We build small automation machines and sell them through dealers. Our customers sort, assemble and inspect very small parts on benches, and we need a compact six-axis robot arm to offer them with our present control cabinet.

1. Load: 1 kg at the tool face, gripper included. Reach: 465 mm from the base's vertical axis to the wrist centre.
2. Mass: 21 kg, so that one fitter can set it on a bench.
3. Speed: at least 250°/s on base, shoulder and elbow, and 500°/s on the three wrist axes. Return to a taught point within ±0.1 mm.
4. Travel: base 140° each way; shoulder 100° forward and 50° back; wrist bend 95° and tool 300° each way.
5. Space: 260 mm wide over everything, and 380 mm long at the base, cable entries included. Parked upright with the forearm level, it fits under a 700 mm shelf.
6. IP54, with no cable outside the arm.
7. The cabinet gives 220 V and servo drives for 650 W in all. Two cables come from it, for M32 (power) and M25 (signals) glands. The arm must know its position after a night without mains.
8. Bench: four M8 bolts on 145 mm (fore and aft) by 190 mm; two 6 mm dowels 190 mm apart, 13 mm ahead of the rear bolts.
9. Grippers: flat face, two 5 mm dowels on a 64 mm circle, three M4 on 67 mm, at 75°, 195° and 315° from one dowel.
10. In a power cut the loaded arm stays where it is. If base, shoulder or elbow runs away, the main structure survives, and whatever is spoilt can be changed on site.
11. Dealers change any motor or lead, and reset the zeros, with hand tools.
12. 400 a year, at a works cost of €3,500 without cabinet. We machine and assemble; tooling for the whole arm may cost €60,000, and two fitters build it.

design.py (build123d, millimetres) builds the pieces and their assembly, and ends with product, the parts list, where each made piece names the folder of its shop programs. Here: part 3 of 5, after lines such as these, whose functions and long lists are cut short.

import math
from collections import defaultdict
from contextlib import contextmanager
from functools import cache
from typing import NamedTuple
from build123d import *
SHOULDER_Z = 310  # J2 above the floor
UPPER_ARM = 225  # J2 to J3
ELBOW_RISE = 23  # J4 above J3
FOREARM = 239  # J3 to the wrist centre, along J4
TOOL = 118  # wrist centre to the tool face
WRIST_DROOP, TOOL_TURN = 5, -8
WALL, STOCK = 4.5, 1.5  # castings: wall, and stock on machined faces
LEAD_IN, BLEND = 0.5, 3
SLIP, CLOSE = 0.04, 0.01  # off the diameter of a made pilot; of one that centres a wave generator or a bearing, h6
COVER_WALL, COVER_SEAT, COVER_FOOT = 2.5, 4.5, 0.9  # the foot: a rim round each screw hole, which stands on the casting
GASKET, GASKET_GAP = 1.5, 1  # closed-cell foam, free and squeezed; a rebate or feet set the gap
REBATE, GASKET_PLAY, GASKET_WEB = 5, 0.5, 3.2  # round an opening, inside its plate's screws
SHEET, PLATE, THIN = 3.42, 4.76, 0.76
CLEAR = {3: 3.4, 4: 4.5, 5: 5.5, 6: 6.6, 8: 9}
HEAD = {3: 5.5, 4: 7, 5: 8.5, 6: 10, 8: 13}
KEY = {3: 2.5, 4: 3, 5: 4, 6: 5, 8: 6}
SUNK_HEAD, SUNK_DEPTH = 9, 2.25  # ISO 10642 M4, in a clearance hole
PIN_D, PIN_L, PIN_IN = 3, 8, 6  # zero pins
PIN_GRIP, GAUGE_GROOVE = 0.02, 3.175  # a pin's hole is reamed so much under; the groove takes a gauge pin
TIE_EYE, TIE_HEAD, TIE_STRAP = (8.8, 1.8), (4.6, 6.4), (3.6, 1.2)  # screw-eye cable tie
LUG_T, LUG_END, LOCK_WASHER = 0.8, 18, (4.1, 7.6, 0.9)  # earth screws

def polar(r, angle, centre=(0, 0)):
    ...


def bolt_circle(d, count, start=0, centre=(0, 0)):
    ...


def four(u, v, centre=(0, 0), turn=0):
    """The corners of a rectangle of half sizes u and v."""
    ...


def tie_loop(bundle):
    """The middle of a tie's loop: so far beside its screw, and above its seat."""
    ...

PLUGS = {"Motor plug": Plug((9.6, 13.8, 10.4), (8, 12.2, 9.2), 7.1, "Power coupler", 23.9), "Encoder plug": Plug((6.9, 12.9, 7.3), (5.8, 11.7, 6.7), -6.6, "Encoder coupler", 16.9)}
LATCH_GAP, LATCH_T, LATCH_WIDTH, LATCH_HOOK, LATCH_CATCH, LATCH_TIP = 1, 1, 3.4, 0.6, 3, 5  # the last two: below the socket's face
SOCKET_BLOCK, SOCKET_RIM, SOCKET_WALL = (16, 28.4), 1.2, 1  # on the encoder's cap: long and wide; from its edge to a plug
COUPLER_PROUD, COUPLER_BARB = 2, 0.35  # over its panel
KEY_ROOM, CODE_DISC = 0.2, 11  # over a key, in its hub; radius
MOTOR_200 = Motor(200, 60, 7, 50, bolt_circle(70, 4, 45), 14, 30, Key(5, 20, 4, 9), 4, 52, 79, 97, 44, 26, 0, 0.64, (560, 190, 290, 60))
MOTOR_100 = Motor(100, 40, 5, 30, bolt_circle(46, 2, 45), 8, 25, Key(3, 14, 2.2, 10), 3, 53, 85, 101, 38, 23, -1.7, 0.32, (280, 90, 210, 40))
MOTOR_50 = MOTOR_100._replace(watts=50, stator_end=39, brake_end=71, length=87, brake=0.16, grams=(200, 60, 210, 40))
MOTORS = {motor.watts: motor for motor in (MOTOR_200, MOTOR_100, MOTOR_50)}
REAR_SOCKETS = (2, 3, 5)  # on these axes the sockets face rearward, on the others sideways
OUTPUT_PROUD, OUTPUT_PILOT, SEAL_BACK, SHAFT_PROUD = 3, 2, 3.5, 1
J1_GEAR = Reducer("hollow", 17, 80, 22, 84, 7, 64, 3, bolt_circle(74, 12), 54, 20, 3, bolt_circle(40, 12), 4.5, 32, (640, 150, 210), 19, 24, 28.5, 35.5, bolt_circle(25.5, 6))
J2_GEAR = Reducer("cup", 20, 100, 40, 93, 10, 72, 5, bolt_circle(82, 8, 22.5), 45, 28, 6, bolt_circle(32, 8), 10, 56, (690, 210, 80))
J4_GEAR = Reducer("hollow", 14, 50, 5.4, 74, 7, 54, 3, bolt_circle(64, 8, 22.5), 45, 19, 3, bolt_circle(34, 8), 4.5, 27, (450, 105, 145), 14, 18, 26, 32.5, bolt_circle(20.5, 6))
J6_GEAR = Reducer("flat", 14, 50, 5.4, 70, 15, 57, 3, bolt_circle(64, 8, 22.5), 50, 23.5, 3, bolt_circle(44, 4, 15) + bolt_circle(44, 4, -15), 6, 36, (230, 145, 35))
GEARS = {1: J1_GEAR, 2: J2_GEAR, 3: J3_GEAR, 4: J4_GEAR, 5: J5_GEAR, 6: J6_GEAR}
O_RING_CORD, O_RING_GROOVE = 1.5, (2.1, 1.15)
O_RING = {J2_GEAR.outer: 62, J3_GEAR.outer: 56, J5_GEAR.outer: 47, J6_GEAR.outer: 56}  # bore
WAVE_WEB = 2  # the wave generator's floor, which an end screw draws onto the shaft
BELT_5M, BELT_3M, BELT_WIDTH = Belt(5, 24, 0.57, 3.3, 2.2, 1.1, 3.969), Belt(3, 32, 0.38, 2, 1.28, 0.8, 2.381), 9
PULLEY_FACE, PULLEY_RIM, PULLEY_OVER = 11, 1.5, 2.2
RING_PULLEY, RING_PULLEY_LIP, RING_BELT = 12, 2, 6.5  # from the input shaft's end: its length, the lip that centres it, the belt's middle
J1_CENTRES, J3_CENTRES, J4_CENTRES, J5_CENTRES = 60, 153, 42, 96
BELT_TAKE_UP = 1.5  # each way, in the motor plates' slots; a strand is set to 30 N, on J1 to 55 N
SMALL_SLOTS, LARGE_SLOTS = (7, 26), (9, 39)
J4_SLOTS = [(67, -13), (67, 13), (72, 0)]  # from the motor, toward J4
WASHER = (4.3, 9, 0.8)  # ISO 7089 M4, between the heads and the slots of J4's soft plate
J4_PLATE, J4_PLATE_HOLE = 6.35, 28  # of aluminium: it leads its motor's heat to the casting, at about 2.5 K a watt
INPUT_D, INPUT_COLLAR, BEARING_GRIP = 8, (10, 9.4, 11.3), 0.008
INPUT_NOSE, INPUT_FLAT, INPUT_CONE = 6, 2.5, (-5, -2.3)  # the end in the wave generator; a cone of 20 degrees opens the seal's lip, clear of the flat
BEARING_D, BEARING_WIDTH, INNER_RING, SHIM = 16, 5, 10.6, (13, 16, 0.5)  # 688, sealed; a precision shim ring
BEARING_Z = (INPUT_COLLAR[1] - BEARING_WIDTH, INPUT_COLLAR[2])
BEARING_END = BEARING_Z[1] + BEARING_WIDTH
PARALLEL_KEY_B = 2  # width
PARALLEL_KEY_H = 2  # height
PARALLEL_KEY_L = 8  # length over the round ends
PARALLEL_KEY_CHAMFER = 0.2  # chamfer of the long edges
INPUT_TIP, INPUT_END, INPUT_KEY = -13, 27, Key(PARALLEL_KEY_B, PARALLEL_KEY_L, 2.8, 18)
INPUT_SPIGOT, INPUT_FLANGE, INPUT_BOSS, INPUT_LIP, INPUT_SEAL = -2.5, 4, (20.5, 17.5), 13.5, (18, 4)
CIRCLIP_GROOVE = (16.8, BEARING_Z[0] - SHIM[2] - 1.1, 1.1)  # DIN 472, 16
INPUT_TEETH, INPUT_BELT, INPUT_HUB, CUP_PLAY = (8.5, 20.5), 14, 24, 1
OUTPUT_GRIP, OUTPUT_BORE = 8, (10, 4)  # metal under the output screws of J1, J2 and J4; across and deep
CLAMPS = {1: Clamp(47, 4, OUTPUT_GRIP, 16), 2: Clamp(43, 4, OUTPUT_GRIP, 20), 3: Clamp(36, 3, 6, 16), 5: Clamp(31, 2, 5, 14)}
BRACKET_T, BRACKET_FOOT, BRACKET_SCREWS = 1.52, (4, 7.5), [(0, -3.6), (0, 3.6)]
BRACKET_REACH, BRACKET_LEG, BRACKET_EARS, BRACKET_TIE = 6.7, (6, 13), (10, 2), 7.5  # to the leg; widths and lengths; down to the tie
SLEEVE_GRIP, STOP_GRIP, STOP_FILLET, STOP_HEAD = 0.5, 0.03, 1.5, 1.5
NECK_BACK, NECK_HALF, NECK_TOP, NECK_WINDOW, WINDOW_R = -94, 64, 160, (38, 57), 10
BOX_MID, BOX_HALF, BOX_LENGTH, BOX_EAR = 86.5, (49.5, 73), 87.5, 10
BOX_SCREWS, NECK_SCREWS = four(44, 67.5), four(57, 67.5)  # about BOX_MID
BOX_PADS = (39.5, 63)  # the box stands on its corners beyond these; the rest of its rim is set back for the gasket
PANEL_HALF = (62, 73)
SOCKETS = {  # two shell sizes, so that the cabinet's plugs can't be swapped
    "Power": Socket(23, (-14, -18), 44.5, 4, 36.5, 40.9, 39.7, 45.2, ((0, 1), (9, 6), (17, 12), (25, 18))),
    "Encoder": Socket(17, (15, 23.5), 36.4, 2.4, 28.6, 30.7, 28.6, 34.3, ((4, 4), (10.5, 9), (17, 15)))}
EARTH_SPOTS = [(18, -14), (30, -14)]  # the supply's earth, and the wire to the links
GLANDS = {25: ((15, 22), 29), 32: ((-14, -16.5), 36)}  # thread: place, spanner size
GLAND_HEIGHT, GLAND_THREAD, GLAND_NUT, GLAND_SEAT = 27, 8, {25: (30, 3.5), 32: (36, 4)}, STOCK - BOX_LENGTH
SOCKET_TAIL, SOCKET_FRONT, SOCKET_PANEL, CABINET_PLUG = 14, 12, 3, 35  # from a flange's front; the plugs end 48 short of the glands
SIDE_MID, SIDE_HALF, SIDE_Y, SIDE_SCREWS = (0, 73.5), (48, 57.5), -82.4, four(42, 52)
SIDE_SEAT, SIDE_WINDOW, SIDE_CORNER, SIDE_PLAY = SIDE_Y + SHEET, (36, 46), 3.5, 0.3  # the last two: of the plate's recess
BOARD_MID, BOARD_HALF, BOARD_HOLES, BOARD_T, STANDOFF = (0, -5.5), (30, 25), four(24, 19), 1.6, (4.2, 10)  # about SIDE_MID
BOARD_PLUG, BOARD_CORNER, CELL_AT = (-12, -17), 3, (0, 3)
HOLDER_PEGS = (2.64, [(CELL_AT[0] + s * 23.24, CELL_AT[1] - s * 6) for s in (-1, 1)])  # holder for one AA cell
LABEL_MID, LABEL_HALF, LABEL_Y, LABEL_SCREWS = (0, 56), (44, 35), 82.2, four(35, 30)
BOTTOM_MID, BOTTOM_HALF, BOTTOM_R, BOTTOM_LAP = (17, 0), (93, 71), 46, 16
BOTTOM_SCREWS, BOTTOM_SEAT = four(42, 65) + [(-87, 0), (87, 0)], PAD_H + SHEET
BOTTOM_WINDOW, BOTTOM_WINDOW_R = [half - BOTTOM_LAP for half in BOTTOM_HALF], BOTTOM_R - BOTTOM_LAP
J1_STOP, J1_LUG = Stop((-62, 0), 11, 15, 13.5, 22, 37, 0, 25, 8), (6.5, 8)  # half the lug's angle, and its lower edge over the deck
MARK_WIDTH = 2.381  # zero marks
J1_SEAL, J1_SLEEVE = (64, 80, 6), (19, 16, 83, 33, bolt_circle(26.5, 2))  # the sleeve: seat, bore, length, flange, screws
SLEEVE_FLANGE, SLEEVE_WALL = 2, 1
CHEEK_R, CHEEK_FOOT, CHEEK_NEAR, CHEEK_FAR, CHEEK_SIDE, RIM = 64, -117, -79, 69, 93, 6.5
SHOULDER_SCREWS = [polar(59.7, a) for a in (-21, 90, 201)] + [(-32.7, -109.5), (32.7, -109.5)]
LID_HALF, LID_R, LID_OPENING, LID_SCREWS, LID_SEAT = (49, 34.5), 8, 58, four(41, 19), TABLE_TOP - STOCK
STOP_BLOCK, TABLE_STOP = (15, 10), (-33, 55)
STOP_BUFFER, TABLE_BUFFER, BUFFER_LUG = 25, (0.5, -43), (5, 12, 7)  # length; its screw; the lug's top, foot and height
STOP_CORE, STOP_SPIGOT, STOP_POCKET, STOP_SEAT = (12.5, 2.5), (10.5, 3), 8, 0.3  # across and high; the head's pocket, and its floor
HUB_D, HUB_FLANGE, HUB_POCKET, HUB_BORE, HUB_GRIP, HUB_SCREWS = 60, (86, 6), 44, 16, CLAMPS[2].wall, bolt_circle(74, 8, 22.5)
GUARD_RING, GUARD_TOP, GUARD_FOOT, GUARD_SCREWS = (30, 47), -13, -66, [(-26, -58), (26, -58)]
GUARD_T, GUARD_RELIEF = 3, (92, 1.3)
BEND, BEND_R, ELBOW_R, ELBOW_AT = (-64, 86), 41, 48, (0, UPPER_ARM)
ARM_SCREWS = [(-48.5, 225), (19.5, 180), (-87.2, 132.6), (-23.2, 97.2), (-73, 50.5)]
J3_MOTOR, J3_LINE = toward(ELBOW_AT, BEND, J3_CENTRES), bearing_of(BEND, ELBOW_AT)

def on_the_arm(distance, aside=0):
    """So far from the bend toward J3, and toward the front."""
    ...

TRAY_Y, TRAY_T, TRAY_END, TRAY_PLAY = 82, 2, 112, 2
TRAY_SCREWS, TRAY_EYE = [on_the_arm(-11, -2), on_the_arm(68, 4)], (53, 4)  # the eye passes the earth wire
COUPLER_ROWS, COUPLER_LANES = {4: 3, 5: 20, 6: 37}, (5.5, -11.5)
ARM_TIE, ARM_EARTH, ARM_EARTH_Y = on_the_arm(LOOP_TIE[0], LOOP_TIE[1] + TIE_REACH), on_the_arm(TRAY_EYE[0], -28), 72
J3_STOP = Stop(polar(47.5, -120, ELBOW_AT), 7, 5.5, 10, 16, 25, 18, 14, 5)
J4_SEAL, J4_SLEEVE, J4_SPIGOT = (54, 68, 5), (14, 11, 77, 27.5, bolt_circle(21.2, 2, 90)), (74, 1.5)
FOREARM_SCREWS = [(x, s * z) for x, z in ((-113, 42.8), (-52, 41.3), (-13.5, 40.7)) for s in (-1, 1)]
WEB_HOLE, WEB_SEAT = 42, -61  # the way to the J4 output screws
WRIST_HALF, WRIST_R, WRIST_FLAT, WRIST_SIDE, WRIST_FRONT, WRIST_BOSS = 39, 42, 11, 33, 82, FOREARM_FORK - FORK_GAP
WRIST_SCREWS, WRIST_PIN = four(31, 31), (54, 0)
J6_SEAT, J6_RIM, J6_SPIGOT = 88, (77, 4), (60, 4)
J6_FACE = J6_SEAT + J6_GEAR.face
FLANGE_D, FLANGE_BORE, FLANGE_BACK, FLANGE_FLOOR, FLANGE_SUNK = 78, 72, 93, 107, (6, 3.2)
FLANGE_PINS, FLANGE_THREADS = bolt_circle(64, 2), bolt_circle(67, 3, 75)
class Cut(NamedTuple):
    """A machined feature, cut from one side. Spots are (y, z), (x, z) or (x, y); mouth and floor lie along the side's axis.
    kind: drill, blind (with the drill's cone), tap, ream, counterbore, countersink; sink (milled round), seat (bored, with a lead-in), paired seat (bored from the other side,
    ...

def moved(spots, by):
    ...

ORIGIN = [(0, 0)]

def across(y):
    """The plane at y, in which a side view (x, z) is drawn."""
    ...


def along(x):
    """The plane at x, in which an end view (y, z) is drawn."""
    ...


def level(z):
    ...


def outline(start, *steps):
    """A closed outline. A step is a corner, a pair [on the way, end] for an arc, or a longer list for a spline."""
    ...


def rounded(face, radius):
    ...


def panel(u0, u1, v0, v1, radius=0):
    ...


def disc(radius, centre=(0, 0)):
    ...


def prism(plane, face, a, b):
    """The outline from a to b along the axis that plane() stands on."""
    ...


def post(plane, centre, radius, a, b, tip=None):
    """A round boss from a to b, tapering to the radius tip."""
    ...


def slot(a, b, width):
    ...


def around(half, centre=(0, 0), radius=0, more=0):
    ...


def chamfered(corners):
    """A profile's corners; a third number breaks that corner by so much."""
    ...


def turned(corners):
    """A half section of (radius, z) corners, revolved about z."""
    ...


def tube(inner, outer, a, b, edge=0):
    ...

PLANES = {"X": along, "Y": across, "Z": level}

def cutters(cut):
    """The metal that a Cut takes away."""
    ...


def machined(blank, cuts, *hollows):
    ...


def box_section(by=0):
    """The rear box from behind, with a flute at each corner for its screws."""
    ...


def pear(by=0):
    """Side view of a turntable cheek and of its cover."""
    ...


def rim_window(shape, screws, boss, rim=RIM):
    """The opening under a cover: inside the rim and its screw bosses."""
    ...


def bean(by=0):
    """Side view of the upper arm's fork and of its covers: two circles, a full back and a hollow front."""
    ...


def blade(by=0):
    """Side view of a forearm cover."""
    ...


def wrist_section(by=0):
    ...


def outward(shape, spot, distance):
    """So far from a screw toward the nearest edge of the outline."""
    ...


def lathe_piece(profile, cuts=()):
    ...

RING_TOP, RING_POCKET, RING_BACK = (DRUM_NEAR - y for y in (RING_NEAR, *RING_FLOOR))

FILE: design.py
def input_shaft_profile(stock=0):
    """stock: what is left for grinding on the nose, the seal's track and the bearing seats."""
    (collar, low, high), first = INPUT_COLLAR, BEARING_Z[0]
    nose, track, seat = (d / 2 + stock for d in (INPUT_NOSE - CLOSE, INPUT_D - SLIP, INPUT_D + BEARING_GRIP))
    return [(0, INPUT_TIP), (nose, INPUT_TIP, LEAD_IN), (nose, INPUT_CONE[0]), (track, INPUT_CONE[1]), (track, first - 1), (seat, first - 0.5), (seat, low), (collar / 2, low), (collar / 2, high),
            (seat, high), (seat, BEARING_END + 0.5), (track, BEARING_END + 1), (track, INPUT_END, LEAD_IN), (0, INPUT_END)]


INPUT_THREAD = 8
INPUT_CUTS = [
    Cut("flat for the wave generator", "slot", "+X", [(s * 1.5 * INPUT_D, INPUT_CONE[0] - 11.113 / 2) for s in (-1, 1)], 11.113, INPUT_D / 2, INPUT_FLAT),
    Cut("keyway", "keyway", "+X", INPUT_KEY.ends, INPUT_KEY.width, INPUT_D / 2, INPUT_KEY.floor)]


@cache
def make_input_shaft():
    return lathe_piece(input_shaft_profile(), [*INPUT_CUTS, Cut("end screw", "tap", "-Z", ORIGIN, MOTOR_100.end_screw, INPUT_TIP, INPUT_TIP + INPUT_THREAD)])


def hub_keyway(key, a, b):
    return prism(level, panel(0, key.top + KEY_ROOM, -key.width / 2, key.width / 2), a, b)

def input_pulley_profile(teeth):
    """teeth is the radius over them. It has no flanges, so the belt slips on; the motor's pulley guides it."""
    (mouth, shoulder), cup, floor = INPUT_TEETH, (INPUT_BOSS[0] + CUP_PLAY) / 2, INPUT_BOSS[1] + CUP_PLAY
    return [(INPUT_D / 2, floor, 0.3), (cup, floor), (cup, mouth, 0.3), (teeth, mouth), (teeth, shoulder), (INPUT_HUB / 2, shoulder), (INPUT_HUB / 2, INPUT_END, LEAD_IN), (INPUT_D / 2, INPUT_END)]


INPUT_SET_SCREWS = (INPUT_TEETH[1] + INPUT_END) / 2
INPUT_PULLEY_CUTS = [
    Cut("tooth grooves", "counterbore", "-Z", BELT_3M.grooves, BELT_3M.groove, INPUT_TEETH[0], INPUT_TEETH[1] + 0.5),
    Cut("mouths of the grooves", "counterbore", "-Z", BELT_3M.mouths, BELT_3M.mouth, INPUT_TEETH[0], INPUT_TEETH[1] + 0.5),
    *[Cut("set screw", "tap", side, [(0, INPUT_SET_SCREWS)], 4, INPUT_HUB / 2, 0.4 * INPUT_D) for side in ("+X", "+Y")]]


@cache
def make_input_pulley():
    with BuildPart() as part:
        add(lathe_piece(input_pulley_profile(BELT_3M.radius - BELT_3M.land), INPUT_PULLEY_CUTS))
        add(hub_keyway(INPUT_KEY, INPUT_TEETH[0], INPUT_END), mode=Mode.SUBTRACT)
    return part.part


def ring_pulley_profile(gear, belt, teeth):
    """z outward from the end of the hollow input shaft; teeth is the radius over them. The belt slips on from the open end."""
    bore, recess, rim = gear.bore / 2, (gear.pilot + SLIP / 2) / 2, belt.radius - belt.land + PULLEY_OVER
    return [(bore, 0, 0.3), (recess, 0), (recess, -RING_PULLEY_LIP, 0.3), (rim, -RING_PULLEY_LIP, 0.3), (rim, PULLEY_RIM), (teeth, PULLEY_RIM), (teeth, RING_PULLEY), (bore, RING_PULLEY, 0.3)]


def ring_pulley_cuts(gear, belt):
    return [Cut("tooth grooves", "counterbore", "+Z", belt.grooves, belt.groove, RING_PULLEY, PULLEY_RIM), Cut("mouths of the grooves", "counterbore", "+Z", belt.mouths, belt.mouth, RING_PULLEY, PULLEY_RIM),
            Cut("screws", "drill", "+Z", gear.in_holes, CLEAR[3], RING_PULLEY, 0)]


def ring_pulley(gear, belt):
    return lathe_piece(ring_pulley_profile(gear, belt, belt.radius - belt.land), ring_pulley_cuts(gear, belt))


@cache
def make_j1_ring_pulley():
    return ring_pulley(J1_GEAR, BELT_5M)


@cache
def make_j4_ring_pulley():
    return ring_pulley(J4_GEAR, BELT_3M)


def sleeve_profile(sleeve):
    """It turns with the outer link, and keeps the harness off the spinning input shaft."""
    seat, bore, length, flange, _ = sleeve
    pilot, free = (seat - SLIP) / 2, bore / 2 + SLEEVE_WALL
    return [(bore / 2, -length, LEAD_IN), (free, -length, 0.2), (free, -6), (pilot, -5), (pilot, 0), (flange / 2, 0), (flange / 2, SLEEVE_FLANGE, 0.3), (bore / 2, SLEEVE_FLANGE, 1)]


def sleeve_holes(sleeve):
    return [Cut("screws", "drill", "+Z", sleeve[4], CLEAR[3], SLEEVE_FLANGE, 0)]


@cache
def make_j1_sleeve():
    return lathe_piece(sleeve_profile(J1_SLEEVE), sleeve_holes(J1_SLEEVE))


@cache
def make_j4_sleeve():
    return lathe_piece(sleeve_profile(J4_SLEEVE), sleeve_holes(J4_SLEEVE))


def clamp_profile(axis):
    """z from the casting toward the screws' heads. That of J1 is a ring round the sleeve's flange, that of J2 a ring in the hub's pocket."""
    rim, thick, wall = CLAMPS[axis].d / 2, CLAMPS[axis].thick, CLAMPS[axis].wall
    if axis in (1, 2):
        bore = J1_SLEEVE[3] / 2 + 0.3 if axis == 1 else HUB_BORE / 2
        return [(bore, 0, 0.3), (rim, 0, 0.3), (rim, thick, 0.3), (bore, thick, 0.3)]
    spigot, tip = (OUTPUT_BORE[0] - CLOSE) / 2, LEAD_IN - wall - OUTPUT_BORE[1]
    return [(0, tip), (spigot, tip, LEAD_IN), (spigot, 0), (rim, 0, 0.3), (rim, thick, 0.3), (0, thick)]


def clamp_holes(axis):
    return [Cut("screws", "drill", "+Z", GEARS[axis].out_holes, CLEAR[GEARS[axis].out_screw], CLAMPS[axis].thick, 0)]


@cache
def make_clamp_plate(axis):
    return lathe_piece(clamp_profile(axis), clamp_holes(axis))


def stop_pin_profile(stop):
    neck, root = stop.neck / 2, (stop.root + STOP_GRIP) / 2
    if stop.head:
        end = [(0, -stop.depth - STOP_HEAD), (stop.head / 2, -stop.depth - STOP_HEAD, 0.3), (stop.head / 2, -stop.depth), (root, -stop.depth)]
    else:
        end = [(0, -stop.depth), (root, -stop.depth, LEAD_IN)]
    return [*end, (root, -stop.sunk, LEAD_IN), (neck, -stop.sunk, STOP_FILLET), (neck, stop.proud, LEAD_IN), (0, stop.proud)]


@cache
def make_stop_pin(stop):
    return lathe_piece(stop_pin_profile(stop))


# core of a stop block
CORE_PROFILE = [
    (CLEAR[4] / 2, -STOP_SPIGOT[1]), (STOP_SPIGOT[0] / 2 - SLIP, -STOP_SPIGOT[1], 0.3), (STOP_SPIGOT[0] / 2 - SLIP, 0), (STOP_CORE[0] / 2, 0), (STOP_CORE[0] / 2, STOP_CORE[1], LEAD_IN),
    (STOP_POCKET / 2, STOP_CORE[1]), (STOP_POCKET / 2, STOP_SEAT), (CLEAR[4] / 2, STOP_SEAT)]


@cache
def make_stop_core():
    return lathe_piece(CORE_PROFILE)


# tool flange: z forward from the J6 output
FLANGE_FRONT = TOOL - J6_FACE
FLANGE_PROFILE = [
    (0, 0), (J6_GEAR.output / 2, 0), (J6_GEAR.output / 2, -OUTPUT_PILOT, LEAD_IN), (J6_GEAR.body / 2 + 1, -OUTPUT_PILOT), (J6_GEAR.body / 2 + 1, FLANGE_FLOOR - J6_FACE),
    (FLANGE_BORE / 2, FLANGE_FLOOR - J6_FACE), (FLANGE_BORE / 2, FLANGE_BACK - J6_FACE, LEAD_IN), (FLANGE_D / 2, FLANGE_BACK - J6_FACE, LEAD_IN), (FLANGE_D / 2, FLANGE_FRONT, 1), (0, FLANGE_FRONT)]
FLANGE_CUTS = [
    Cut("output screws", "drill", "+Z", J6_GEAR.out_holes, CLEAR[3], FLANGE_FRONT, 0),
    Cut("their heads", "counterbore", "+Z", J6_GEAR.out_holes, FLANGE_SUNK[0], FLANGE_FRONT, FLANGE_FRONT - FLANGE_SUNK[1]),
    Cut("tool dowels", "ream", "+Z", FLANGE_PINS, 5, FLANGE_FRONT, FLANGE_FRONT - 6),
    Cut("tool screws", "tap", "+Z", FLANGE_THREADS, 4, FLANGE_FRONT, FLANGE_FRONT - 7),
    Cut("zero mark", "slot", "-X", [(0, FLANGE_BACK - J6_FACE + z) for z in (-1, 5)], MARK_WIDTH, -FLANGE_D / 2, 1 - FLANGE_D / 2)]  # faces the plate's pin at zero


@cache
def make_tool_flange():
    return lathe_piece(FLANGE_PROFILE, FLANGE_CUTS)


# J6 plate: z forward from the wrist's front
J6_PLATE = J6_SEAT - WRIST_FRONT
J6_PLATE_CUTS = [
    Cut("spigot", "collar", "-Z", ORIGIN, J6_SPIGOT[0] - SLIP, -J6_SPIGOT[1], 0, 108),
    Cut("motor pilot", "paired seat", "-Z", ORIGIN, MOTOR_50.pilot, -J6_SPIGOT[1], J6_PLATE + 1),
    Cut("motor screws", "tap", "-Z", MOTOR_50.holes, 4, -J6_SPIGOT[1], 6 - J6_SPIGOT[1]),
    Cut("wrist screws", "drill", "-Z", WRIST_SCREWS, CLEAR[4], 0, J6_PLATE),
    Cut("rim", "collar", "+Z", ORIGIN, J6_RIM[0], J6_PLATE + J6_RIM[1], J6_PLATE, 108),
    Cut("reducer pilot", "seat", "+Z", ORIGIN, J6_GEAR.outer, J6_PLATE + J6_RIM[1], J6_PLATE, MOTOR_50.pilot),
    Cut("reducer screws", "tap", "+Z", J6_GEAR.holes, J6_GEAR.screw, J6_PLATE, 0),
    Cut("zero pin", "ream", "-X", [(0, J6_PLATE / 2)], PIN_D - PIN_GRIP, -WRIST_HALF, PIN_IN - WRIST_HALF)]


@cache
def make_j6_plate():
    return machined(prism(level, wrist_section(), -J6_SPIGOT[1], J6_PLATE + J6_RIM[1]), J6_PLATE_CUTS)


# ================================================================ flat pieces: an outline with its holes, on z = 0
def pierced(face, *holes):
    """holes: (diameter, spots), or an outline."""
    tools = [tool for hole in holes for tool in ([disc(hole[0] / 2, spot) for spot in hole[1]] if isinstance(hole, tuple) else [hole])]
    return face.cut(*tools).faces()[0]


def flat_piece(face, thickness, cuts=()):
    with BuildPart() as part:
        extrude(face, amount=thickness, dir=(0, 0, 1))
        for cut in cuts:
            add(cutters(cut), mode=Mode.SUBTRACT)
    return part.part


def take_up(spots, width):
    return [slot((x - BELT_TAKE_UP, y), (x + BELT_TAKE_UP, y), width) for x, y in spots]


def symmetric(half, radius):
    return rounded(outline(*[(x, -y) for x, y in half], *half[::-1]), radius)


def motor_plate_cuts(motor, thickness):
    return [Cut("motor pilot", "seat", "-Z", ORIGIN, motor.pilot, 0, thickness, motor.pilot - 0.6), Cut("motor screws", "tap", "-Z", motor.holes, 4, 0, thickness)]


def j1_plate_face():
    return pierced(symmetric([(-31, 30), (-18, 47), (18, 47), (31, 30)], 4), *take_up(four(*LARGE_SLOTS), CLEAR[5]))


def small_plate_face():
    return pierced(rounded((disc(33) & panel(-22, 22, -40, 40)).faces()[0], 3), *take_up(four(*SMALL_SLOTS), CLEAR[4]))


def j4_plate_face():
    return pierced(symmetric([(-22, 22), (58, 25), (74, 19), (81, 6)], 4), *take_up(J4_SLOTS, CLEAR[4]), *take_up([(J4_CENTRES, 0)], J4_PLATE_HOLE))


@cache
def make_j1_motor_plate():
    return flat_piece(j1_plate_face(), PLATE, motor_plate_cuts(MOTOR_200, PLATE))


@cache
def make_small_motor_plate():
    return flat_piece(small_plate_face(), PLATE, motor_plate_cuts(MOTOR_100, PLATE))


@cache
def make_j4_motor_plate():
    return flat_piece(j4_plate_face(), J4_PLATE, motor_plate_cuts(MOTOR_50, J4_PLATE))


def sunk_screws(spots, thickness=SHEET):
    return Cut("countersinks", "countersink", "+Z", spots, SUNK_HEAD, thickness, thickness - SUNK_DEPTH, CLEAR[4])


CONNECTOR_CUTS = [
    *[Cut("room for a plug's ring", "sink", "-Z", [socket.spot], socket.ring + 1.5, 0, PLATE - SOCKET_PANEL, socket.hole) for socket in SOCKETS.values()],
    Cut("socket screws", "tap", "-Z", [spot for socket in SOCKETS.values() for spot in moved(socket.screws, socket.spot)], 3, 0, PLATE),
    Cut("earth screws", "tap", "-Z", EARTH_SPOTS, 4, 0, PLATE),
    Cut("box screws", "drill", "-Z", BOX_SCREWS, CLEAR[6], 0, PLATE), Cut("neck screws", "drill", "-Z", NECK_SCREWS, CLEAR[5], 0, PLATE)]
SIDE_CUTS = [sunk_screws(SIDE_SCREWS), Cut("standoffs", "drill", "+Z", moved(BOARD_HOLES, BOARD_MID), STANDOFF[0], SHEET, 0)]
BOTTOM_CUTS = [sunk_screws(BOTTOM_SCREWS)]


def connector_face():
    return pierced(around(PANEL_HALF, radius=3), *[(socket.hole, [socket.spot]) for socket in SOCKETS.values()])


def side_face():
    return pierced(around(SIDE_HALF, radius=3.2), (CLEAR[4], SIDE_SCREWS))


def bottom_face():
    return pierced(around(BOTTOM_HALF, radius=BOTTOM_R), (CLEAR[4], BOTTOM_SCREWS))


def lid_face():
    return pierced(around(LID_HALF, radius=LID_R), (CLEAR[4], LID_SCREWS))


def rating_face():
    return pierced(around(LABEL_HALF, radius=3), (CLEAR[3], LABEL_SCREWS))


@cache
def make_connector_plate():
    return flat_piece(connector_face(), PLATE, CONNECTOR_CUTS)


@cache
def make_side_plate():
    return flat_piece(side_face(), SHEET, SIDE_CUTS)


@cache
def make_bottom_plate():
    return flat_piece(bottom_face(), SHEET, BOTTOM_CUTS)


@cache
def make_turntable_lid():
    return flat_piece(lid_face(), SHEET)


@cache
def make_rating_plate():
    return flat_piece(rating_face(), THIN)


@cache
def make_battery_board():
    return flat_piece(pierced(around(BOARD_HALF, radius=BOARD_CORNER), (3.2, BOARD_HOLES), HOLDER_PEGS), BOARD_T)


GUARD_CUTS = [Cut("room for the stub", "sink", "-Z", ORIGIN, GUARD_RELIEF[0], 0, GUARD_RELIEF[1], 2 * GUARD_RING[0]), sunk_screws(GUARD_SCREWS, GUARD_T)]


def guard_face():
    (inner, outer), (x, _) = GUARD_RING, GUARD_SCREWS[1]
    plan = symmetric([(GUARD_FOOT, x + 6), (GUARD_TOP, outer)], 4).rotate(Axis.Z, 90)
    return pierced(plan, disc(inner), (CLEAR[4], GUARD_SCREWS))


@cache
def make_j2_guard():
    return flat_piece(guard_face(), GUARD_T, GUARD_CUTS)


def coupler_spots():
    """By axis and plug; each latch faces J3."""
    return {(axis, name): on_the_arm(distance, aside) for axis, distance in COUPLER_ROWS.items() for name, aside in zip(PLUGS, COUPLER_LANES)}


def tray_face():
    """As the upper arm is drawn, seen from the near side."""
    plan = (bean(RIM + TRAY_PLAY) & outline(*four(TRAY_END, 70, BEND, J3_LINE))).faces()[0]
    holes = [Pos(*spot) * Rot(0, 0, J3_LINE) * (coupler_face(PLUGS[name], 0.05) + panel(0, latch_face(PLUGS[name]) + 2.2, -2.2, 2.2)) for (_, name), spot in coupler_spots().items()]
    return pierced(plan, *holes, (11 + 2 * TRAY_PLAY, ARM_SCREWS[2:]), (CLEAR[4], [*TRAY_SCREWS, ARM_TIE]), (9, [on_the_arm(*TRAY_EYE)]))


@cache
def make_harness_tray():
    return flat_piece(tray_face(), TRAY_T)


def bracket_face(leg_end):
    """The harness bracket with its leg laid flat, out to x = -leg_end."""
    (long, wide), leg, (ears, ear) = BRACKET_FOOT, BRACKET_LEG[0] / 2, BRACKET_EARS
    half = [(-leg_end, ears / 2), (ear - leg_end, ears / 2), (ear - leg_end, leg), (-long, leg), (-long, wide), (long, wide)]
    return pierced(symmetric(half, 0.8), (CLEAR[3], BRACKET_SCREWS))


@cache
def make_harness_bracket():
    t, bend, below = BRACKET_T, BRACKET_T - BRACKET_REACH, BRACKET_LEG[1] - BRACKET_T
    face = bracket_face(below - bend)
    foot, leg = ((face & panel(*ends, -10, 10)).faces()[0] for ends in ((bend, 10), (-30, bend)))
    with BuildPart() as part:
        extrude(foot, amount=t, dir=(0, 0, 1))
        revolve(along(bend) * around((BRACKET_LEG[0] / 2, t / 2), (0, t / 2)), axis=Axis((bend, 0, -t), (0, -1, 0)), revolution_arc=90)
        extrude(leg.rotate(Axis((bend, 0, -t), (0, -1, 0)), 90), amount=t, dir=(-1, 0, 0))
    return part.part


# ================================================================ gaskets
def cover_gasket(shape, screws, size, rim=RIM):
    """It runs inside the cover's feet, so no screw hole passes it."""
    notch = CLEAR[size] + 2 * COVER_FOOT + 0.2
    return flat_piece(pierced(shape(0.2), rim_window(shape, screws, notch / 2 + GASKET_WEB, rim), *[slot(spot, outward(shape, spot, 10), notch) for spot in screws]), GASKET)


def frame_gasket(window, radius):
    """It lies in the rebate round an opening."""
    outer, inner = (around(window, radius=radius + more, more=more) for more in (REBATE - GASKET_PLAY, GASKET_PLAY))
    return flat_piece(pierced(outer, inner), GASKET)


@cache
def make_shoulder_gasket():
    return cover_gasket(pear, SHOULDER_SCREWS, 4)


@cache
def make_arm_gasket():
    return cover_gasket(bean, ARM_SCREWS, 4)


@cache
def make_forearm_gasket():
    return cover_gasket(blade, FOREARM_SCREWS, 3, 4.5)


@cache
def make_neck_gasket():
    return frame_gasket(NECK_WINDOW, WINDOW_R)


@cache
def make_box_gasket():
    pads = [around((10, 10), spot) for spot in four(*(edge + 10 - 0.3 for edge in BOX_PADS))]
    return flat_piece(pierced(around(BOX_HALF), box_section(WALL), *pads), GASKET)


@cache
def make_side_gasket():
    return frame_gasket(SIDE_WINDOW, WINDOW_R)


@cache
def make_bottom_gasket():
    return frame_gasket(BOTTOM_WINDOW, BOTTOM_WINDOW_R)


@cache
def make_lid_gasket():
    return flat_piece(pierced(disc(LID_OPENING / 2 + REBATE - GASKET_PLAY), disc(LID_OPENING / 2 + GASKET_PLAY)), GASKET)


# ================================================================ stops: blocks, moulded round a steel core; sleeves, cut from tube
def core_envelope():
    return turned([(0, -STOP_SPIGOT[1]), *CORE_PROFILE[1:5], (0, STOP_CORE[1])])


def stop_pocket():
    return post(level, (0, 0), STOP_POCKET / 2, STOP_CORE[1], STOP_BLOCK[1], STOP_POCKET / 2 + 0.1)


def stop_rubber(length):
    side, high = STOP_BLOCK
    with BuildPart() as part:
        with BuildSketch(), Locations(((length - side) / 2, 0)):
            RectangleRounded(length, side, 2)
        extrude(amount=high, taper=1)
        fillet(part.edges().group_by(Axis.Z)[-1], 0.8)
        add(core_envelope(), mode=Mode.SUBTRACT)
        add(stop_pocket(), mode=Mode.SUBTRACT)
    return part.part


@cache
def make_stop_block():
    return stop_rubber(STOP_BLOCK[0])


@cache
def make_stop_buffer():
    return stop_rubber(STOP_BUFFER)


def stop_sleeve(stop):
    with BuildPart() as part:
        with BuildSketch():
            Circle(stop.sleeve / 2)
            Circle((stop.neck - SLEEVE_GRIP) / 2, mode=Mode.SUBTRACT)
        extrude(amount=stop.sleeve_length)
    return part.part


@cache
def make_j1_stop_sleeve():
    return stop_sleeve(J1_STOP)


@cache
def make_j3_stop_sleeve():
    return stop_sleeve(J3_STOP)


# ================================================================ bought fasteners: origin under the head, shank toward -z
def hexagon(across_flats):
    return outline(*bolt_circle(across_flats / math.cos(math.pi / 6), 6))


def keyed(profile, key, top, depth):
    with BuildPart() as part:
        revolve(Plane.XZ * outline(*chamfered(profile)), axis=Axis.Z)
        add(prism(level, hexagon(key), top, top - depth), mode=Mode.SUBTRACT)
    return part.part


@cache
def make_cap_screw(size, length):  # ISO 4762
    return keyed([(0, -length), (size / 2, -length, 0.12 * size), (size / 2, 0), (HEAD[size] / 2, 0), (HEAD[size] / 2, size, 0.1 * size), (0, size)], KEY[size], size, 0.55 * size)


@cache
def make_sunk_screw():  # ISO 10642 M4x10
    return keyed([(0, -10), (2, -10, 0.4), (2, -2.48), (4.48, 0), (0, 0)], 2.5, 0, 1.8)


@cache
def make_button_screw(size, length):  # ISO 7380
    head, high, key = {3: (2.85, 1.65, 2), 4: (3.8, 2.2, 2.5)}[size]
    return keyed([(0, -length), (size / 2, -length, 0.12 * size), (size / 2, 0), (head, 0), (head, 0.15 * high), (0.8 * head, 0.67 * high), (0.46 * head, high), (0, high)], key, high, 0.65 * high)


@cache
def make_set_screw():  # ISO 4026 M4x5
    return keyed([(0, -5), (2, -5, 0.48), (2, 0), (0, 0)], 2, 0, 2)


@cache
def make_pin(d, length):  # ISO 2338, ISO 8734
    return lathe_piece([(0, 0), (d / 2, 0, d / 10), (d / 2, length, d / 10), (0, length)])


@cache
def make_key(key):
    """As it lies in its shaft."""
    with BuildPart() as part:
        extrude(along(key.floor) * slot(*key.ends, key.width), amount=key.width, dir=(1, 0, 0))
    return part.part


def make_parallel_key_key():
    with BuildPart() as key:
        with BuildSketch():
            SlotOverall(PARALLEL_KEY_L, PARALLEL_KEY_B)
        extrude(amount=PARALLEL_KEY_H)
        chamfer(key.faces().sort_by(Axis.Z)[0].edges() + key.faces().sort_by(Axis.Z)[-1].edges(), PARALLEL_KEY_CHAMFER)
    return key.part


@cache
def make_ring(bore, outer, width, edge=0):
    """A bearing ring, a washer or a seal."""
    with BuildPart() as part:
        add(tube(bore, outer, 0, width, edge))
    return part.part


@cache
def make_standoff():  # blind, M3; without the hexagon that clinches it in the plate
    d, length = STANDOFF
    return lathe_piece([(0, 0), (d / 2, 0), (d / 2, length, 0.2), (1.5, length), (1.5, length - 4), (0, length - 4)])


@cache
def make_circlip():  # DIN 472, 16 x 1: 2 wide at its back, with lugs 3.8 high
    r = CIRCLIP_GROOVE[0] / 2
    with BuildPart() as part:
        with BuildSketch():
            Circle(r)
            with Locations((0, -0.4)):
                Circle(r - 1.6, mode=Mode.SUBTRACT)
            with Locations(*[polar(r - 2.15, -90 + s * 36) for s in (-1, 1)]):
                Circle(1.65)
                Circle(0.85, mode=Mode.SUBTRACT)
            Rectangle(4.2, 20, align=(Align.CENTER, Align.MAX), mode=Mode.SUBTRACT)
        extrude(amount=1)
    return part.part


@cache
def make_o_ring(bore):
    with BuildPart() as part:
        Torus((bore + O_RING_CORD) / 2, O_RING_CORD / 2)
    return part.part


@cache
def make_shaft_seal(shaft, outer, width):
    """Drawn as fitted, with the air side on z = 0."""
    r, room = shaft / 2, (outer - shaft) / 2
    corners = [(0.3, 0), (0.93, 0), (1, 0.1), (1, 0.9), (0.93, 1), (0.74, 1), (0.74, 0.28), (0.42, 0.28), (0.42, 0.95), (0.2, 0.95), (0, 0.72), (0.22, 0.28)]
    return lathe_piece([(r + a * room, b * width) for a, b in corners])


def make_support_seal(support):
    return make_shaft_seal(support.race, support.outer, support.seal)


def ball_track(support, play):
    """The row of balls, as a V in the inner ring."""
    r, z = (support.race + 0.5 + play) / 2, support.width / 2
    return [(r, 0, 0.3), (r, z - 1), (r - 1, z), (r, z + 1), (r, support.width, 0.3)]


def make_inner_ring(support):
    return lathe_piece([(support.seat / 2, 0, 0.3), *ball_track(support, 0), (support.seat / 2, support.width, 0.3)])


def make_outer_ring(support):
    return lathe_piece([(support.outer / 2, 0, 0.3), (support.outer / 2, support.width, 0.3), *ball_track(support, 0.1)[::-1]])


def make_bearing_ring(ring):
    return make_ring(INPUT_D, INNER_RING, BEARING_WIDTH, 0.2) if ring == "inner" else make_ring(INNER_RING + 0.4, BEARING_D, BEARING_WIDTH, 0.3)


# ================================================================ bought motors
def motor_case(motor):
    """The frame's square, with its corners cut for the screw heads."""
    corner = math.hypot(*motor.holes[0]) - HEAD[4] / 2 - 0.3
    return (around((motor.frame / 2,) * 2) & outline(*four(corner, corner, turn=45))).faces()[0]


def flatted(radius, flat):
    return (disc(radius) & panel(-radius - 1, flat, -radius - 1, radius + 1)).faces()[0]


def plug_nose(plug, more=0):
    u, v = (size / 2 + more for size in plug.nose[:2])
    return outline((-u, -v), (u, -v), (u, v - 1.5), (u - 1.5, v), (-u, v))


def latch_face(plug):
    return plug.body[0] / 2 + LATCH_GAP


def socket_room(plug):
    """For the nose, for the latch as it swings, and under the catch for its hook."""
    face, half = latch_face(plug) - 0.05, LATCH_WIDTH / 2 + 0.3
    swing, hook, floor = face + LATCH_T + LATCH_HOOK + 0.5, face - LATCH_HOOK, -LATCH_TIP - 0.3
    latch = outline((face, 1), (face, -LATCH_CATCH), (hook, -LATCH_CATCH), (hook, floor), (swing, floor), (swing, 1))
    return [prism(level, plug_nose(plug, 0.03), 1, -plug.nose[2] - 0.3), prism(across, latch, -half, half)]


def socket_places(motor, rearward):
    """Power and brake; encoder."""
    insets = [(SOCKET_RIM + plug.body[0] / 2, motor.aside + plug.side) for plug in PLUGS.values()]
    return [Location(Plane((motor.cap / 2 - by, side, -motor.length), (-1, 0, 0), (0, 0, -1)) if rearward else Plane((motor.socket, side, by - motor.length), (0, 0, 1), (1, 0, 0)))
            for by, side in insets]


@cache
def make_stator(watts):
    motor = MOTORS[watts]
    with BuildPart() as part:
        add(prism(level, around((motor.frame / 2,) * 2, radius=2), -motor.flange, 0))
        add(prism(level, motor_case(motor), -motor.stator_end, -motor.flange))
        add(turned([(0, 0), ((motor.pilot - SLIP) / 2, 0), ((motor.pilot - SLIP) / 2, 2.5, LEAD_IN), (0, 2.5)]))
        with Locations(*motor.holes):
            Hole(CLEAR[4] / 2, motor.flange)
        Hole((motor.shaft + SLIP) / 2)
        add(post(level, (0, 0), motor.frame / 4 + 0.3, -8, 6 - motor.stator_end), mode=Mode.SUBTRACT)
    return part.part


@cache
def make_brake(watts):
    motor = MOTORS[watts]
    with BuildPart() as part:
        add(prism(level, motor_case(motor), -motor.brake_end, -motor.stator_end))
        Hole(motor.shaft / 2 + 0.5, motor.brake_end)
        add(post(level, (0, 0), 0.35 * motor.frame + 0.5, -motor.stator_end - 4.8, -motor.stator_end - 8.2), mode=Mode.SUBTRACT)
    return part.part


@cache
def make_encoder(watts, rearward):
    motor, (long, wide) = MOTORS[watts], SOCKET_BLOCK
    with BuildPart() as part:
        add(turned([(0, -motor.length), (motor.cap / 2, -motor.length, 1), (motor.cap / 2, -motor.brake_end), (0, -motor.brake_end)]))
        add(prism(level, panel(0, motor.cap / 2 if rearward else motor.socket, motor.aside - wide / 2, motor.aside + wide / 2, 1.5), -motor.length, long - motor.length))
        add(post(level, (0, 0), CODE_DISC + 1.5, -motor.brake_end, -motor.brake_end - 5.5), mode=Mode.SUBTRACT)
        for plug, place in zip(PLUGS.values(), socket_places(motor, rearward)):
            add([place * room for room in socket_room(plug)], mode=Mode.SUBTRACT)
    return part.part


@cache
def make_rotor(watts):
    """Shaft with its key, magnets, brake disc and code disc."""
    motor = MOTORS[watts]
    r, tip, brake, code = (motor.shaft - 0.02) / 2, motor.shaft_length, -motor.stator_end - 5, -motor.brake_end - 2.5
    with BuildPart() as part:
        add(turned([(0, code), (r, code), (r, tip, LEAD_IN), (0, tip)]))
        for radius, a, b in ((motor.frame / 4, -8.05, 6.05 - motor.stator_end), (0.35 * motor.frame, brake, brake - 3), (CODE_DISC, code, code - 1.5)):
            add(post(level, (0, 0), radius, a, b))
        add(make_key(motor.key))
        add(post(level, (0, 0), motor.end_screw / 2, tip + 1, tip - 10), mode=Mode.SUBTRACT)
    return part.part


@cache
def make_plug(name):
    """The latch is a lever on a short web: a thumb on its upper end lifts the hook. The poles are not drawn singly"""
    plug = PLUGS[name]
    (thick, wide, high), face, catch = plug.body, latch_face(plug), -LATCH_CATCH - 0.05
    latch = outline((face + LATCH_T, high), (face, high), (face, 4.2), (0, 4.2), (0, 3.2), (face, 3.2), (face, catch), (face - LATCH_HOOK, catch), (face, -LATCH_TIP), (face + LATCH_T, -LATCH_TIP))
    with BuildPart() as part:
        Box(thick, wide, high, align=(Align.CENTER, Align.CENTER, Align.MIN))
        add(prism(level, plug_nose(plug), 0, -plug.nose[2]))
        add(prism(across, latch, -LATCH_WIDTH / 2, LATCH_WIDTH / 2))
    return part.part


def coupler_face(plug, more=0):
    u, v = (size / 2 + SOCKET_WALL + more for size in plug.nose[:2])
    return panel(-u, latch_face(plug) - 0.05 + more, -v, v)


@cache
def make_coupler(name):
    """It is pushed through its panel from behind, up to a collar; a barb on each side holds it."""
    plug, under = PLUGS[name], -COUPLER_PROUD - TRAY_T
    side = plug.nose[1] / 2 + SOCKET_WALL
    with BuildPart() as part:
        add(prism(level, coupler_face(plug), 0, -plug.tail))
        add(prism(level, coupler_face(plug, 1.2), under, under - 1.2))
        for s in (-1, 1):
            add(prism(along, outline((s * side, 0), (s * side, -COUPLER_PROUD), (s * (side + COUPLER_BARB + 0.05), -COUPLER_PROUD)), -1.5, 1.5))
        add(socket_room(plug), mode=Mode.SUBTRACT)
    return part.part


# ================================================================ bought reducers
def flexspline(gear):
    """Radius, mouth and floor of the cup."""
    return round(gear.size * 1.27, 1), gear.back + (12 if gear.kind == "hollow" else 3.5), gear.face - gear.out_depth - 3


def roller_race(gear, play):
    """The crossed roller bearing, as a V round the output."""
    r, z = gear.output / 2 + play, gear.face - OUTPUT_PROUD - 2.5
    return [(r, z - 1.5), (r + 1.5, z), (r, z + 1.5)]


def shaft_tip(gear):
    """Where the driving shaft ends."""
    return gear.back + {J2_GEAR.outer: MOTOR_200.shaft_length + RING_BACK - RING_POCKET, J6_GEAR.outer: MOTOR_50.shaft_length - J6_SPIGOT[1] - J6_PLATE}.get(gear.outer, -INPUT_TIP)

@cache
def make_reducer_housing(axis):
    gear = GEARS[axis]
    (cup, mouth, floor), top, body, outer = flexspline(gear), gear.face - OUTPUT_PROUD, gear.body / 2, (gear.outer - SLIP) / 2
    room = max(cup, gear.output / 2) + 1
    if gear.kind == "hollow":
        outside = [(gear.pilot / 2 + 0.03, gear.back), (body - SLIP / 2, gear.back, 1), (body - SLIP / 2, 0), (outer, 0), (outer, gear.flange, 0.3), (body, gear.flange), (body, top, LEAD_IN)]
        entry = [(cup + 0.2, mouth - 0.1), (gear.pilot / 2 + 0.03, mouth - 0.1)]
    else:
        seat = gear.back + gear.flange
        outside = [(gear.pilot / 2, gear.back, LEAD_IN), (outer, gear.back, LEAD_IN), (outer, seat, 0.3), (body - SLIP / 2, seat), (body - SLIP / 2, top, LEAD_IN)]
        entry = [(cup + 0.2, gear.back + 3), (gear.pilot / 2, gear.back + 3)] if gear.pilot / 2 > cup + 1 else [(cup + 0.2, gear.back + 1)]
    bearing = [(gear.output / 2 + 0.03, top), *roller_race(gear, 0.03)[::-1], (gear.output / 2 + 0.03, floor + 1.3), (room, floor + 1.3)]
    with BuildPart() as part:
        add(turned([*outside, *bearing, (room, mouth + 8), (cup + 0.2, mouth + 8), *entry]))
        with Locations(*gear.holes):
            Hole(CLEAR[gear.screw] / 2)
        if gear.outer in O_RING:
            middle, (width, depth) = O_RING[gear.outer] + O_RING_CORD, O_RING_GROOVE
            add(tube(middle - width, middle + width, gear.back - 1, gear.back + depth), mode=Mode.SUBTRACT)
    return part.part


@cache
def make_reducer_output(axis):
    """Output flange and flexspline."""
    gear = GEARS[axis]
    (cup, mouth, floor), r, bore = flexspline(gear), (gear.output - SLIP) / 2, gear.shaft / 2 + 0.03 if gear.shaft else 0
    with BuildPart() as part:
        add(turned([(bore, floor), (cup - 0.5, floor), (cup - 0.5, mouth), (cup, mouth), (cup, floor + 1), (r, floor + 1), *roller_race(gear, -SLIP / 2), (r, gear.face, LEAD_IN), (bore, gear.face)]))
        with Locations(level(gear.face)), Locations(*gear.out_holes):
            Hole(gear.out_screw / 2, gear.out_depth)
        if gear.kind == "flat":
            add(post(level, (0, 0), 9, floor - 1, gear.face - 2.5), mode=Mode.SUBTRACT)
        if axis in (3, 5):
            add(post(level, (0, 0), 0.65 * cup, floor - 2, floor + 1))  # the boss of the diaphragm
            with Locations(level(gear.face)):
                Hole(OUTPUT_BORE[0] / 2, OUTPUT_BORE[1])
    return part.part


@cache
def make_wave_generator(axis):
    gear = GEARS[axis]
    (cup, mouth, floor), motor = flexspline(gear), MOTOR_200 if gear is J2_GEAR else MOTOR_100
    with BuildPart() as part:
        add(turned([(0, mouth), (cup - 0.55, mouth), (cup - 0.55, mouth + 7, LEAD_IN), (0, mouth + 7)]))
        if gear.kind == "hollow":
            add(post(level, (0, 0), gear.pilot / 2, -gear.input_end, floor - 0.1))
            add(post(level, (0, 0), gear.shaft / 2, mouth, gear.face + SHAFT_PROUD))
            Hole(gear.bore / 2)
            add([post(level, spot, 1.5, -gear.input_end, gear.out_depth - gear.input_end) for spot in gear.in_holes], mode=Mode.SUBTRACT)
        else:
            add(post(level, (0, 0), motor.shaft / 2 + 4, mouth, shaft_tip(gear) + WAVE_WEB))
            if axis in (3, 5):
                add([prism(level, flatted(INPUT_NOSE / 2, INPUT_FLAT + CLOSE), mouth, shaft_tip(gear)), post(level, (0, 0), INPUT_D / 2, mouth, gear.back - INPUT_CONE[0] + 0.3)], mode=Mode.SUBTRACT)
            else:
                add([post(level, (0, 0), motor.shaft / 2, mouth, shaft_tip(gear)), hub_keyway(motor.key, mouth, shaft_tip(gear))], mode=Mode.SUBTRACT)
            Hole(CLEAR[motor.end_screw] / 2)
    return part.part


# ================================================================ bought belts and pulleys
def belt_length(belt, centres):
    return belt.pitch * belt.teeth + 2 * centres


@cache
def make_belt(belt, centres):
    """Round two pulleys, at the origin and on +x; its width is centred on z = 0."""
    def spot(run, out):
        half = belt_length(belt, centres) / 2
        lap, run = divmod(run + centres / 2, half)
        turn = max(run - centres, 0) / belt.radius
        x, y = min(run, centres) - centres / 2 + (belt.radius + out) * math.sin(turn), (belt.radius + out) * math.cos(turn)
        return (centres / 2 - x, -y) if lap % 2 else (centres / 2 + x, y)

    wide, root, tip = 0.44 * belt.groove, 0.03 - belt.land, 0.15 - belt.land - belt.depth
    tooth = [(-wide, root), (-0.8 * wide, (root + 2 * tip) / 3), (0, tip), (0.8 * wide, (root + 2 * tip) / 3), (wide, root)]
    inside = [spot((k + 0.5) * belt.pitch - centres / 2 + u, out) for k in range(round(belt_length(belt, centres) / belt.pitch)) for u, out in tooth]
    with BuildPart() as part:
        extrude(Face(slot((0, 0), (centres, 0), 2 * (belt.radius + belt.back)).outer_wire(), [Wire.make_polygon(inside)]), amount=BELT_WIDTH / 2, both=True)
    return part.part


@cache
def make_pulley(belt, watts):
    """For a motor: flanged, with a keyway and two set screws; its width is centred on z = 0."""
    motor, tip, face, end = MOTORS[watts], belt.radius - belt.land, PULLEY_FACE / 2, PULLEY_FACE / 2 + PULLEY_RIM
    half = [(motor.shaft / 2, -end, 0.3), (tip + PULLEY_OVER, -end), (tip + PULLEY_OVER, -face - 0.4), (tip, -face)]
    with BuildPart() as part:
        add(turned([*half, *[(r, -z, *edge) for r, z, *edge in half[::-1]]]))
        add([post(level, spot, belt.groove / 2, -face - 0.4, face + 0.4) for spot in belt.grooves], mode=Mode.SUBTRACT)
        add(hub_keyway(motor.key, -end, end), mode=Mode.SUBTRACT)
        for plane in (along, across):
            add(post(plane, (0, 0), 2, motor.shaft / 2 - 1, tip + 1), mode=Mode.SUBTRACT)
    return part.part


# ================================================================ bought fittings
@cache
def make_gland(thread):
    """Body and dome nut, on the panel's outer face; the O-ring in the body's face is left out"""
    spanner, bore = GLANDS[thread][1], thread / 2 - 3.5
    with BuildPart() as part:
        add(post(level, (0, 0), thread / 2, -GLAND_THREAD, 0))
        for a, b in ((0, 6), (11, 21)):
            add(prism(level, hexagon(spanner), a, b) & turned([(0, a), (0.565 * spanner, a, 1.6), (0.565 * spanner, b, 1.6), (0, b)]))
        add(post(level, (0, 0), thread / 2, 6, 11))
        revolve(Plane.XZ * outline((0, 21), (spanner / 2 - 0.3, 21), [(spanner / 2 - 1.8, GLAND_HEIGHT - 2), (bore + 1.5, GLAND_HEIGHT)], (0, GLAND_HEIGHT)), axis=Axis.Z)
        Hole(bore)
        add(post(level, (0, 0), bore + 1.5, 12, GLAND_HEIGHT - 2), mode=Mode.SUBTRACT)
    return part.part


@cache
def make_gland_seal(thread):
    return make_ring(thread - 10, thread - 4, GLAND_HEIGHT - 14)


@cache
def make_locknut(thread):
    with BuildPart() as part:
        extrude(hexagon(GLAND_NUT[thread][0]), amount=GLAND_NUT[thread][1])
        Hole(thread / 2)
    return part.part


def socket_mouth(socket, play=0):
    r = socket.barrel / 2 - 3 - play
    return pierced(disc(r), panel(-1.2 - play, 1.2 + play, r - 1.5, r + 1))


def socket_pins(socket, radius):
    return [post(level, spot, radius, 1, SOCKET_FRONT - 2) for d, count in socket.pins for spot in bolt_circle(d, count)]


@cache
def make_socket(socket):
    tail, barrel = socket.barrel / 2 - 2.4, socket.barrel / 2
    with BuildPart() as part:
        add(prism(level, around((socket.flange / 2,) * 2, radius=3.5), -socket.thick, 0))
        add(turned([(0, -SOCKET_TAIL), (tail, -SOCKET_TAIL, LEAD_IN), (tail, 0), (barrel, 0), (barrel, SOCKET_FRONT, LEAD_IN), (0, SOCKET_FRONT)]))
        add(prism(level, socket_mouth(socket), SOCKET_FRONT + 1, 1), mode=Mode.SUBTRACT)
        with Locations(*socket.screws):
            Hole(1.9)
        add(socket_pins(socket, 0.6))
    return part.part


@cache
def make_cabinet_plug(socket):
    """As it sits on its socket. The gland holds its cable, so it has no backshell."""
    ring, barrel, body, rim = socket.ring / 2, socket.barrel / 2, socket.barrel / 2 - 2.4, SOCKET_PANEL + 0.5
    with BuildPart() as part:
        add(turned([(0, SOCKET_FRONT), (barrel, SOCKET_FRONT), (barrel, rim), (ring, rim, LEAD_IN), (ring, SOCKET_FRONT + 8, 1.5), (body, SOCKET_FRONT + 8), (body, CABINET_PLUG, LEAD_IN), (0, CABINET_PLUG)]))
        add(prism(level, socket_mouth(socket, 0.15), SOCKET_FRONT, 2))
        add(socket_pins(socket, 0.62), mode=Mode.SUBTRACT)
    return part.part


@cache
def make_ring_terminal():
    with BuildPart() as part:
        with BuildSketch():
            Circle(4)
            Rectangle(8, 3.4, align=(Align.MIN, Align.CENTER))
            Circle(2.15, mode=Mode.SUBTRACT)
        extrude(amount=LUG_T)
        add(post(along, (0, 2.2), 2.1, 7, LUG_END))
    return part.part


@cache
def make_breather():
    return keyed([(0, -7), (6, -7, 0.8), (6, 0), (10, 0), (10, 6, 1), (6, 6), (6, 8.5, 0.8), (0, 8.5)], 5, 8.5, 3)


@cache
def make_web_plug():
    """Its three ribs are drawn as they sit, bent back in the hole."""
    tip, root = (WEB_HOLE + 0.1) / 2, WEB_HOLE / 2 - 0.8
    ribs = [corner for z in (-6.5, -4.5, -2.5) for corner in ((root, z), (tip, z + 0.8), (tip, z + 1.3), (root, z + 1.3))]
    return lathe_piece([(0, 0), (root - 1.3, 0), (root - 1.3, -6.5), *ribs, (root, 0), (tip + 2.4, 0), (tip + 2.4, 1.5, 0.4), (0, 1.5)])


@cache
def make_tie(bundle, screwed=True):
    """Drawn tight round a bundle that runs along y; the back of its eye faces -x."""
    (eye, thick), (high, long), (wide, strap), (reach, rise), r = TIE_EYE, TIE_HEAD, TIE_STRAP, tie_loop(bundle), bundle / 2
    with BuildPart() as part:
        with Locations((-r - strap / 2, 0, -r - high / 2)):
            Box(long, eye if screwed else wide + 2.6, high)
            fillet(part.edges().filter_by(Axis.Z), long / 5)
            fillet(part.faces().sort_by(Axis.Z)[0].edges(), strap / 3)
            Box(2 * strap, wide + 0.6, high, mode=Mode.SUBTRACT)
            Box(strap, wide, high)
        with BuildSketch(Plane.XZ):
            for radius, mode in ((r + strap, Mode.ADD), (r, Mode.SUBTRACT)):
                Circle(radius, mode=mode)
                Rectangle(radius, radius, align=Align.MAX, mode=mode)
        extrude(amount=wide / 2, both=True)
        if screwed:
            with BuildSketch(Plane((-rise, 0, -reach), (0, 1, 0), (1, 0, 0))):
                Circle(eye / 2)
                Rectangle(0.7 * eye, eye / 2 + 1, align=(Align.CENTER, Align.MIN))
                Circle(eye / 4, mode=Mode.SUBTRACT)
            extrude(amount=thick)
    return part.part


# ================================================================ where every copy sits, in the order of assembly
# Screws are of class 12.9 and go in with thread locker, which also seals the holes that are tapped through;
# those of the covers have a nylon patch instead, and take 0.3 N m. Neither is listed as a join
# A head that bears on aluminium is drawn to 140 MPa under it: M3 1.2 N m, M4 2.5, M5 4.7, M6 7.5.
# On a clamp plate it takes 2 N m (M3, 4 kN), 4.5 (M4, 6.8 kN), 9 (M5, 11 kN) or 15 (M6, 15 kN), and the plate spreads that to 125 MPa at most.
# At a friction of 0.15 and after 8 um of settling, the outputs of J1 and J3 then hold 120 and 115 N m; their reducers bear 87 for a moment.
PLACES, BODIES, JOINS, COUPLES, DRIVEN_BY, ORDER = defaultdict(list), defaultdict(list), [], [], {}, []
BENCHES, SERVOS, OUTLETS, LUGS = [ORDER], {}, {}, defaultdict(list)

FLOOR = Location()
J2 = Pos(0, 0, SHOULDER_Z)
J3 = J2 * Pos(0, 0, UPPER_ARM)
J5 = J3 * Pos(FOREARM, 0, ELBOW_RISE)
WRIST = J5 * Rot(0, WRIST_DROOP, 0)


def at(side, height, spot=(0, 0), turn=0):
    """A place on the plane at that height, whose z points to that side."""
    place = Location(PLANES[side[1]](height)) * Pos(*spot) * Rot(0, 0, turn)
    return place if side in ("+X", "-Y", "+Z") else place * Rot(180, 0, 0)


def numbers(vector):
    return [round(v, 4) + 0.0 for v in vector]


def out_of(place, sign=1):
    return numbers(Plane(place).z_dir * sign)


def seat(name, body, place):
    PLACES[name].append(place)
    BODIES[body].append(f"{name}-{len(PLACES[name])}")
    return BODIES[body][-1]


def step(copies, way=None, travel=0):
    BENCHES[-1].append({"put": copies, **({"from": way, "travel": travel} if travel else {})})


def put(name, body, places, travel=0, into=None, join="press"):
    """Copies that come in against their own z, or along it if the travel is negative."""
    places = places if isinstance(places, list) else [places]
    copies = [seat(name, body, place) for place in places]
    step(copies, out_of(places[0], math.copysign(1, travel)), abs(travel))
    JOINS.extend([copy, into, join] for copy in copies if into)
    return copies[0]


def screws(size, length, body, place, side, height, spots, travel=0):
    put(f"Screw M{size}x{length}", body, [place * at(side, height, spot) for spot in spots], travel or length + 30)


@contextmanager
def bench(name, way, travel):
    """What is built aside, and then goes in as one."""
    BENCHES.append([])
    yield
    ORDER.append({"group": name, "steps": BENCHES.pop()})
    step([f"@{name}"], way, travel)


def fit_motor(axis, motor, link, place):
    rearward = axis in REAR_SOCKETS
    stator, brake, encoder = (seat(f"{motor.watts} W {part}", link, place) for part in ("stator", "brake", "rear encoder" if rearward else "encoder"))
    rotor = seat(f"{motor.watts} W rotor", f"J{axis} rotor", place)
    step([stator, brake, encoder, rotor])
    DRIVEN_BY[axis], SERVOS[axis] = [stator, rotor], (link, place)
    OUTLETS[axis] = encoder, [place * socket for socket in socket_places(motor, rearward)]


def fit_pulley(name, body, place, key, shaft, height=0):
    """The key drives it; one set screw bears on the key, and one on the shaft."""
    pulley = put(name, body, place, 40)
    for side, r in (("+X", key.top), ("+Y", shaft / 2)):
        put("Set screw", body, place * at(side, r + 5, (0, height)), 25)
    return pulley


def fit_belt_motor(axis, motor, link, place, plate, belt, driven, sign, travel):
    """A motor on its plate, with x toward the driven pulley. The belt is hung on the motor's pulley and slipped onto the open end of the driven one;
    then the plate is slid to tighten it, and screwed down."""
    wheel, hub = driven
    height = round((place.inverse() * hub).position.Z, 2)
    size, length, thick, slots = {1: (5, 14, PLATE, four(*LARGE_SLOTS)), 4: (4, 14, J4_PLATE, J4_SLOTS)}.get(axis, (4, 12, PLATE, four(*SMALL_SLOTS)))
    with bench(f"J{axis} motor", out_of(place, sign), travel):
        fit_motor(axis, motor, link, place)
        put(plate, link, place, 40)
        screws(4, motor.flange + 5, link, place, "-Z", -motor.flange, motor.holes, 100)
        pulley = fit_pulley(f"Pulley {belt.pitch}M", f"J{axis} rotor", place * Pos(0, 0, height), motor.key, motor.shaft)
    band = seat(f"J{axis} belt", link, place * Pos(0, 0, height))
    BENCHES[-1].append({"put": [band], "in_place": "threaded"})
    side, face = ("+Z", thick) if sign > 0 else ("-Z", 0)
    if axis == 4:
        put("Washer", link, [place * at(side, face, spot) for spot in slots], travel)
        face += sign * WASHER[2]
    screws(size, length, link, place, side, face, slots, travel)
    COUPLES.append({"follows": f"J{axis} rotor", "drive": f"J{axis} input", "between": [pulley, wheel], "belt": band})


def gear_down(axis, follower, sign=-1):
    COUPLES.append({"follows": follower, "drive": f"J{axis}", "ratio": sign * GEARS[axis].ratio, "between": [f"J{axis} wave generator-1", f"J{axis} reducer output-1"], "unit": True})


def fit_reducer(axis, link, moved_link, place, travel, turn=0):
    step([seat(f"J{axis} reducer housing", link, place), seat(f"J{axis} reducer output", moved_link, place * Rot(0, 0, turn))], out_of(place, math.copysign(1, travel)), abs(travel))


def fit_o_ring(axis, link, place, travel):
    put(f"J{axis} O-ring", link, place * Pos(0, 0, GEARS[axis].back + O_RING_GROOVE[1] / 2), travel)


def fit_wave_generator(axis, motor, body, place):
    put(f"J{axis} wave generator", body, place, 30)
    screws(motor.end_screw, 2 * motor.end_screw + 2, body, place, "+Z", shaft_tip(GEARS[axis]) + WAVE_WEB, ORIGIN)
    gear_down(axis, body, 1 if axis == 2 else -1)
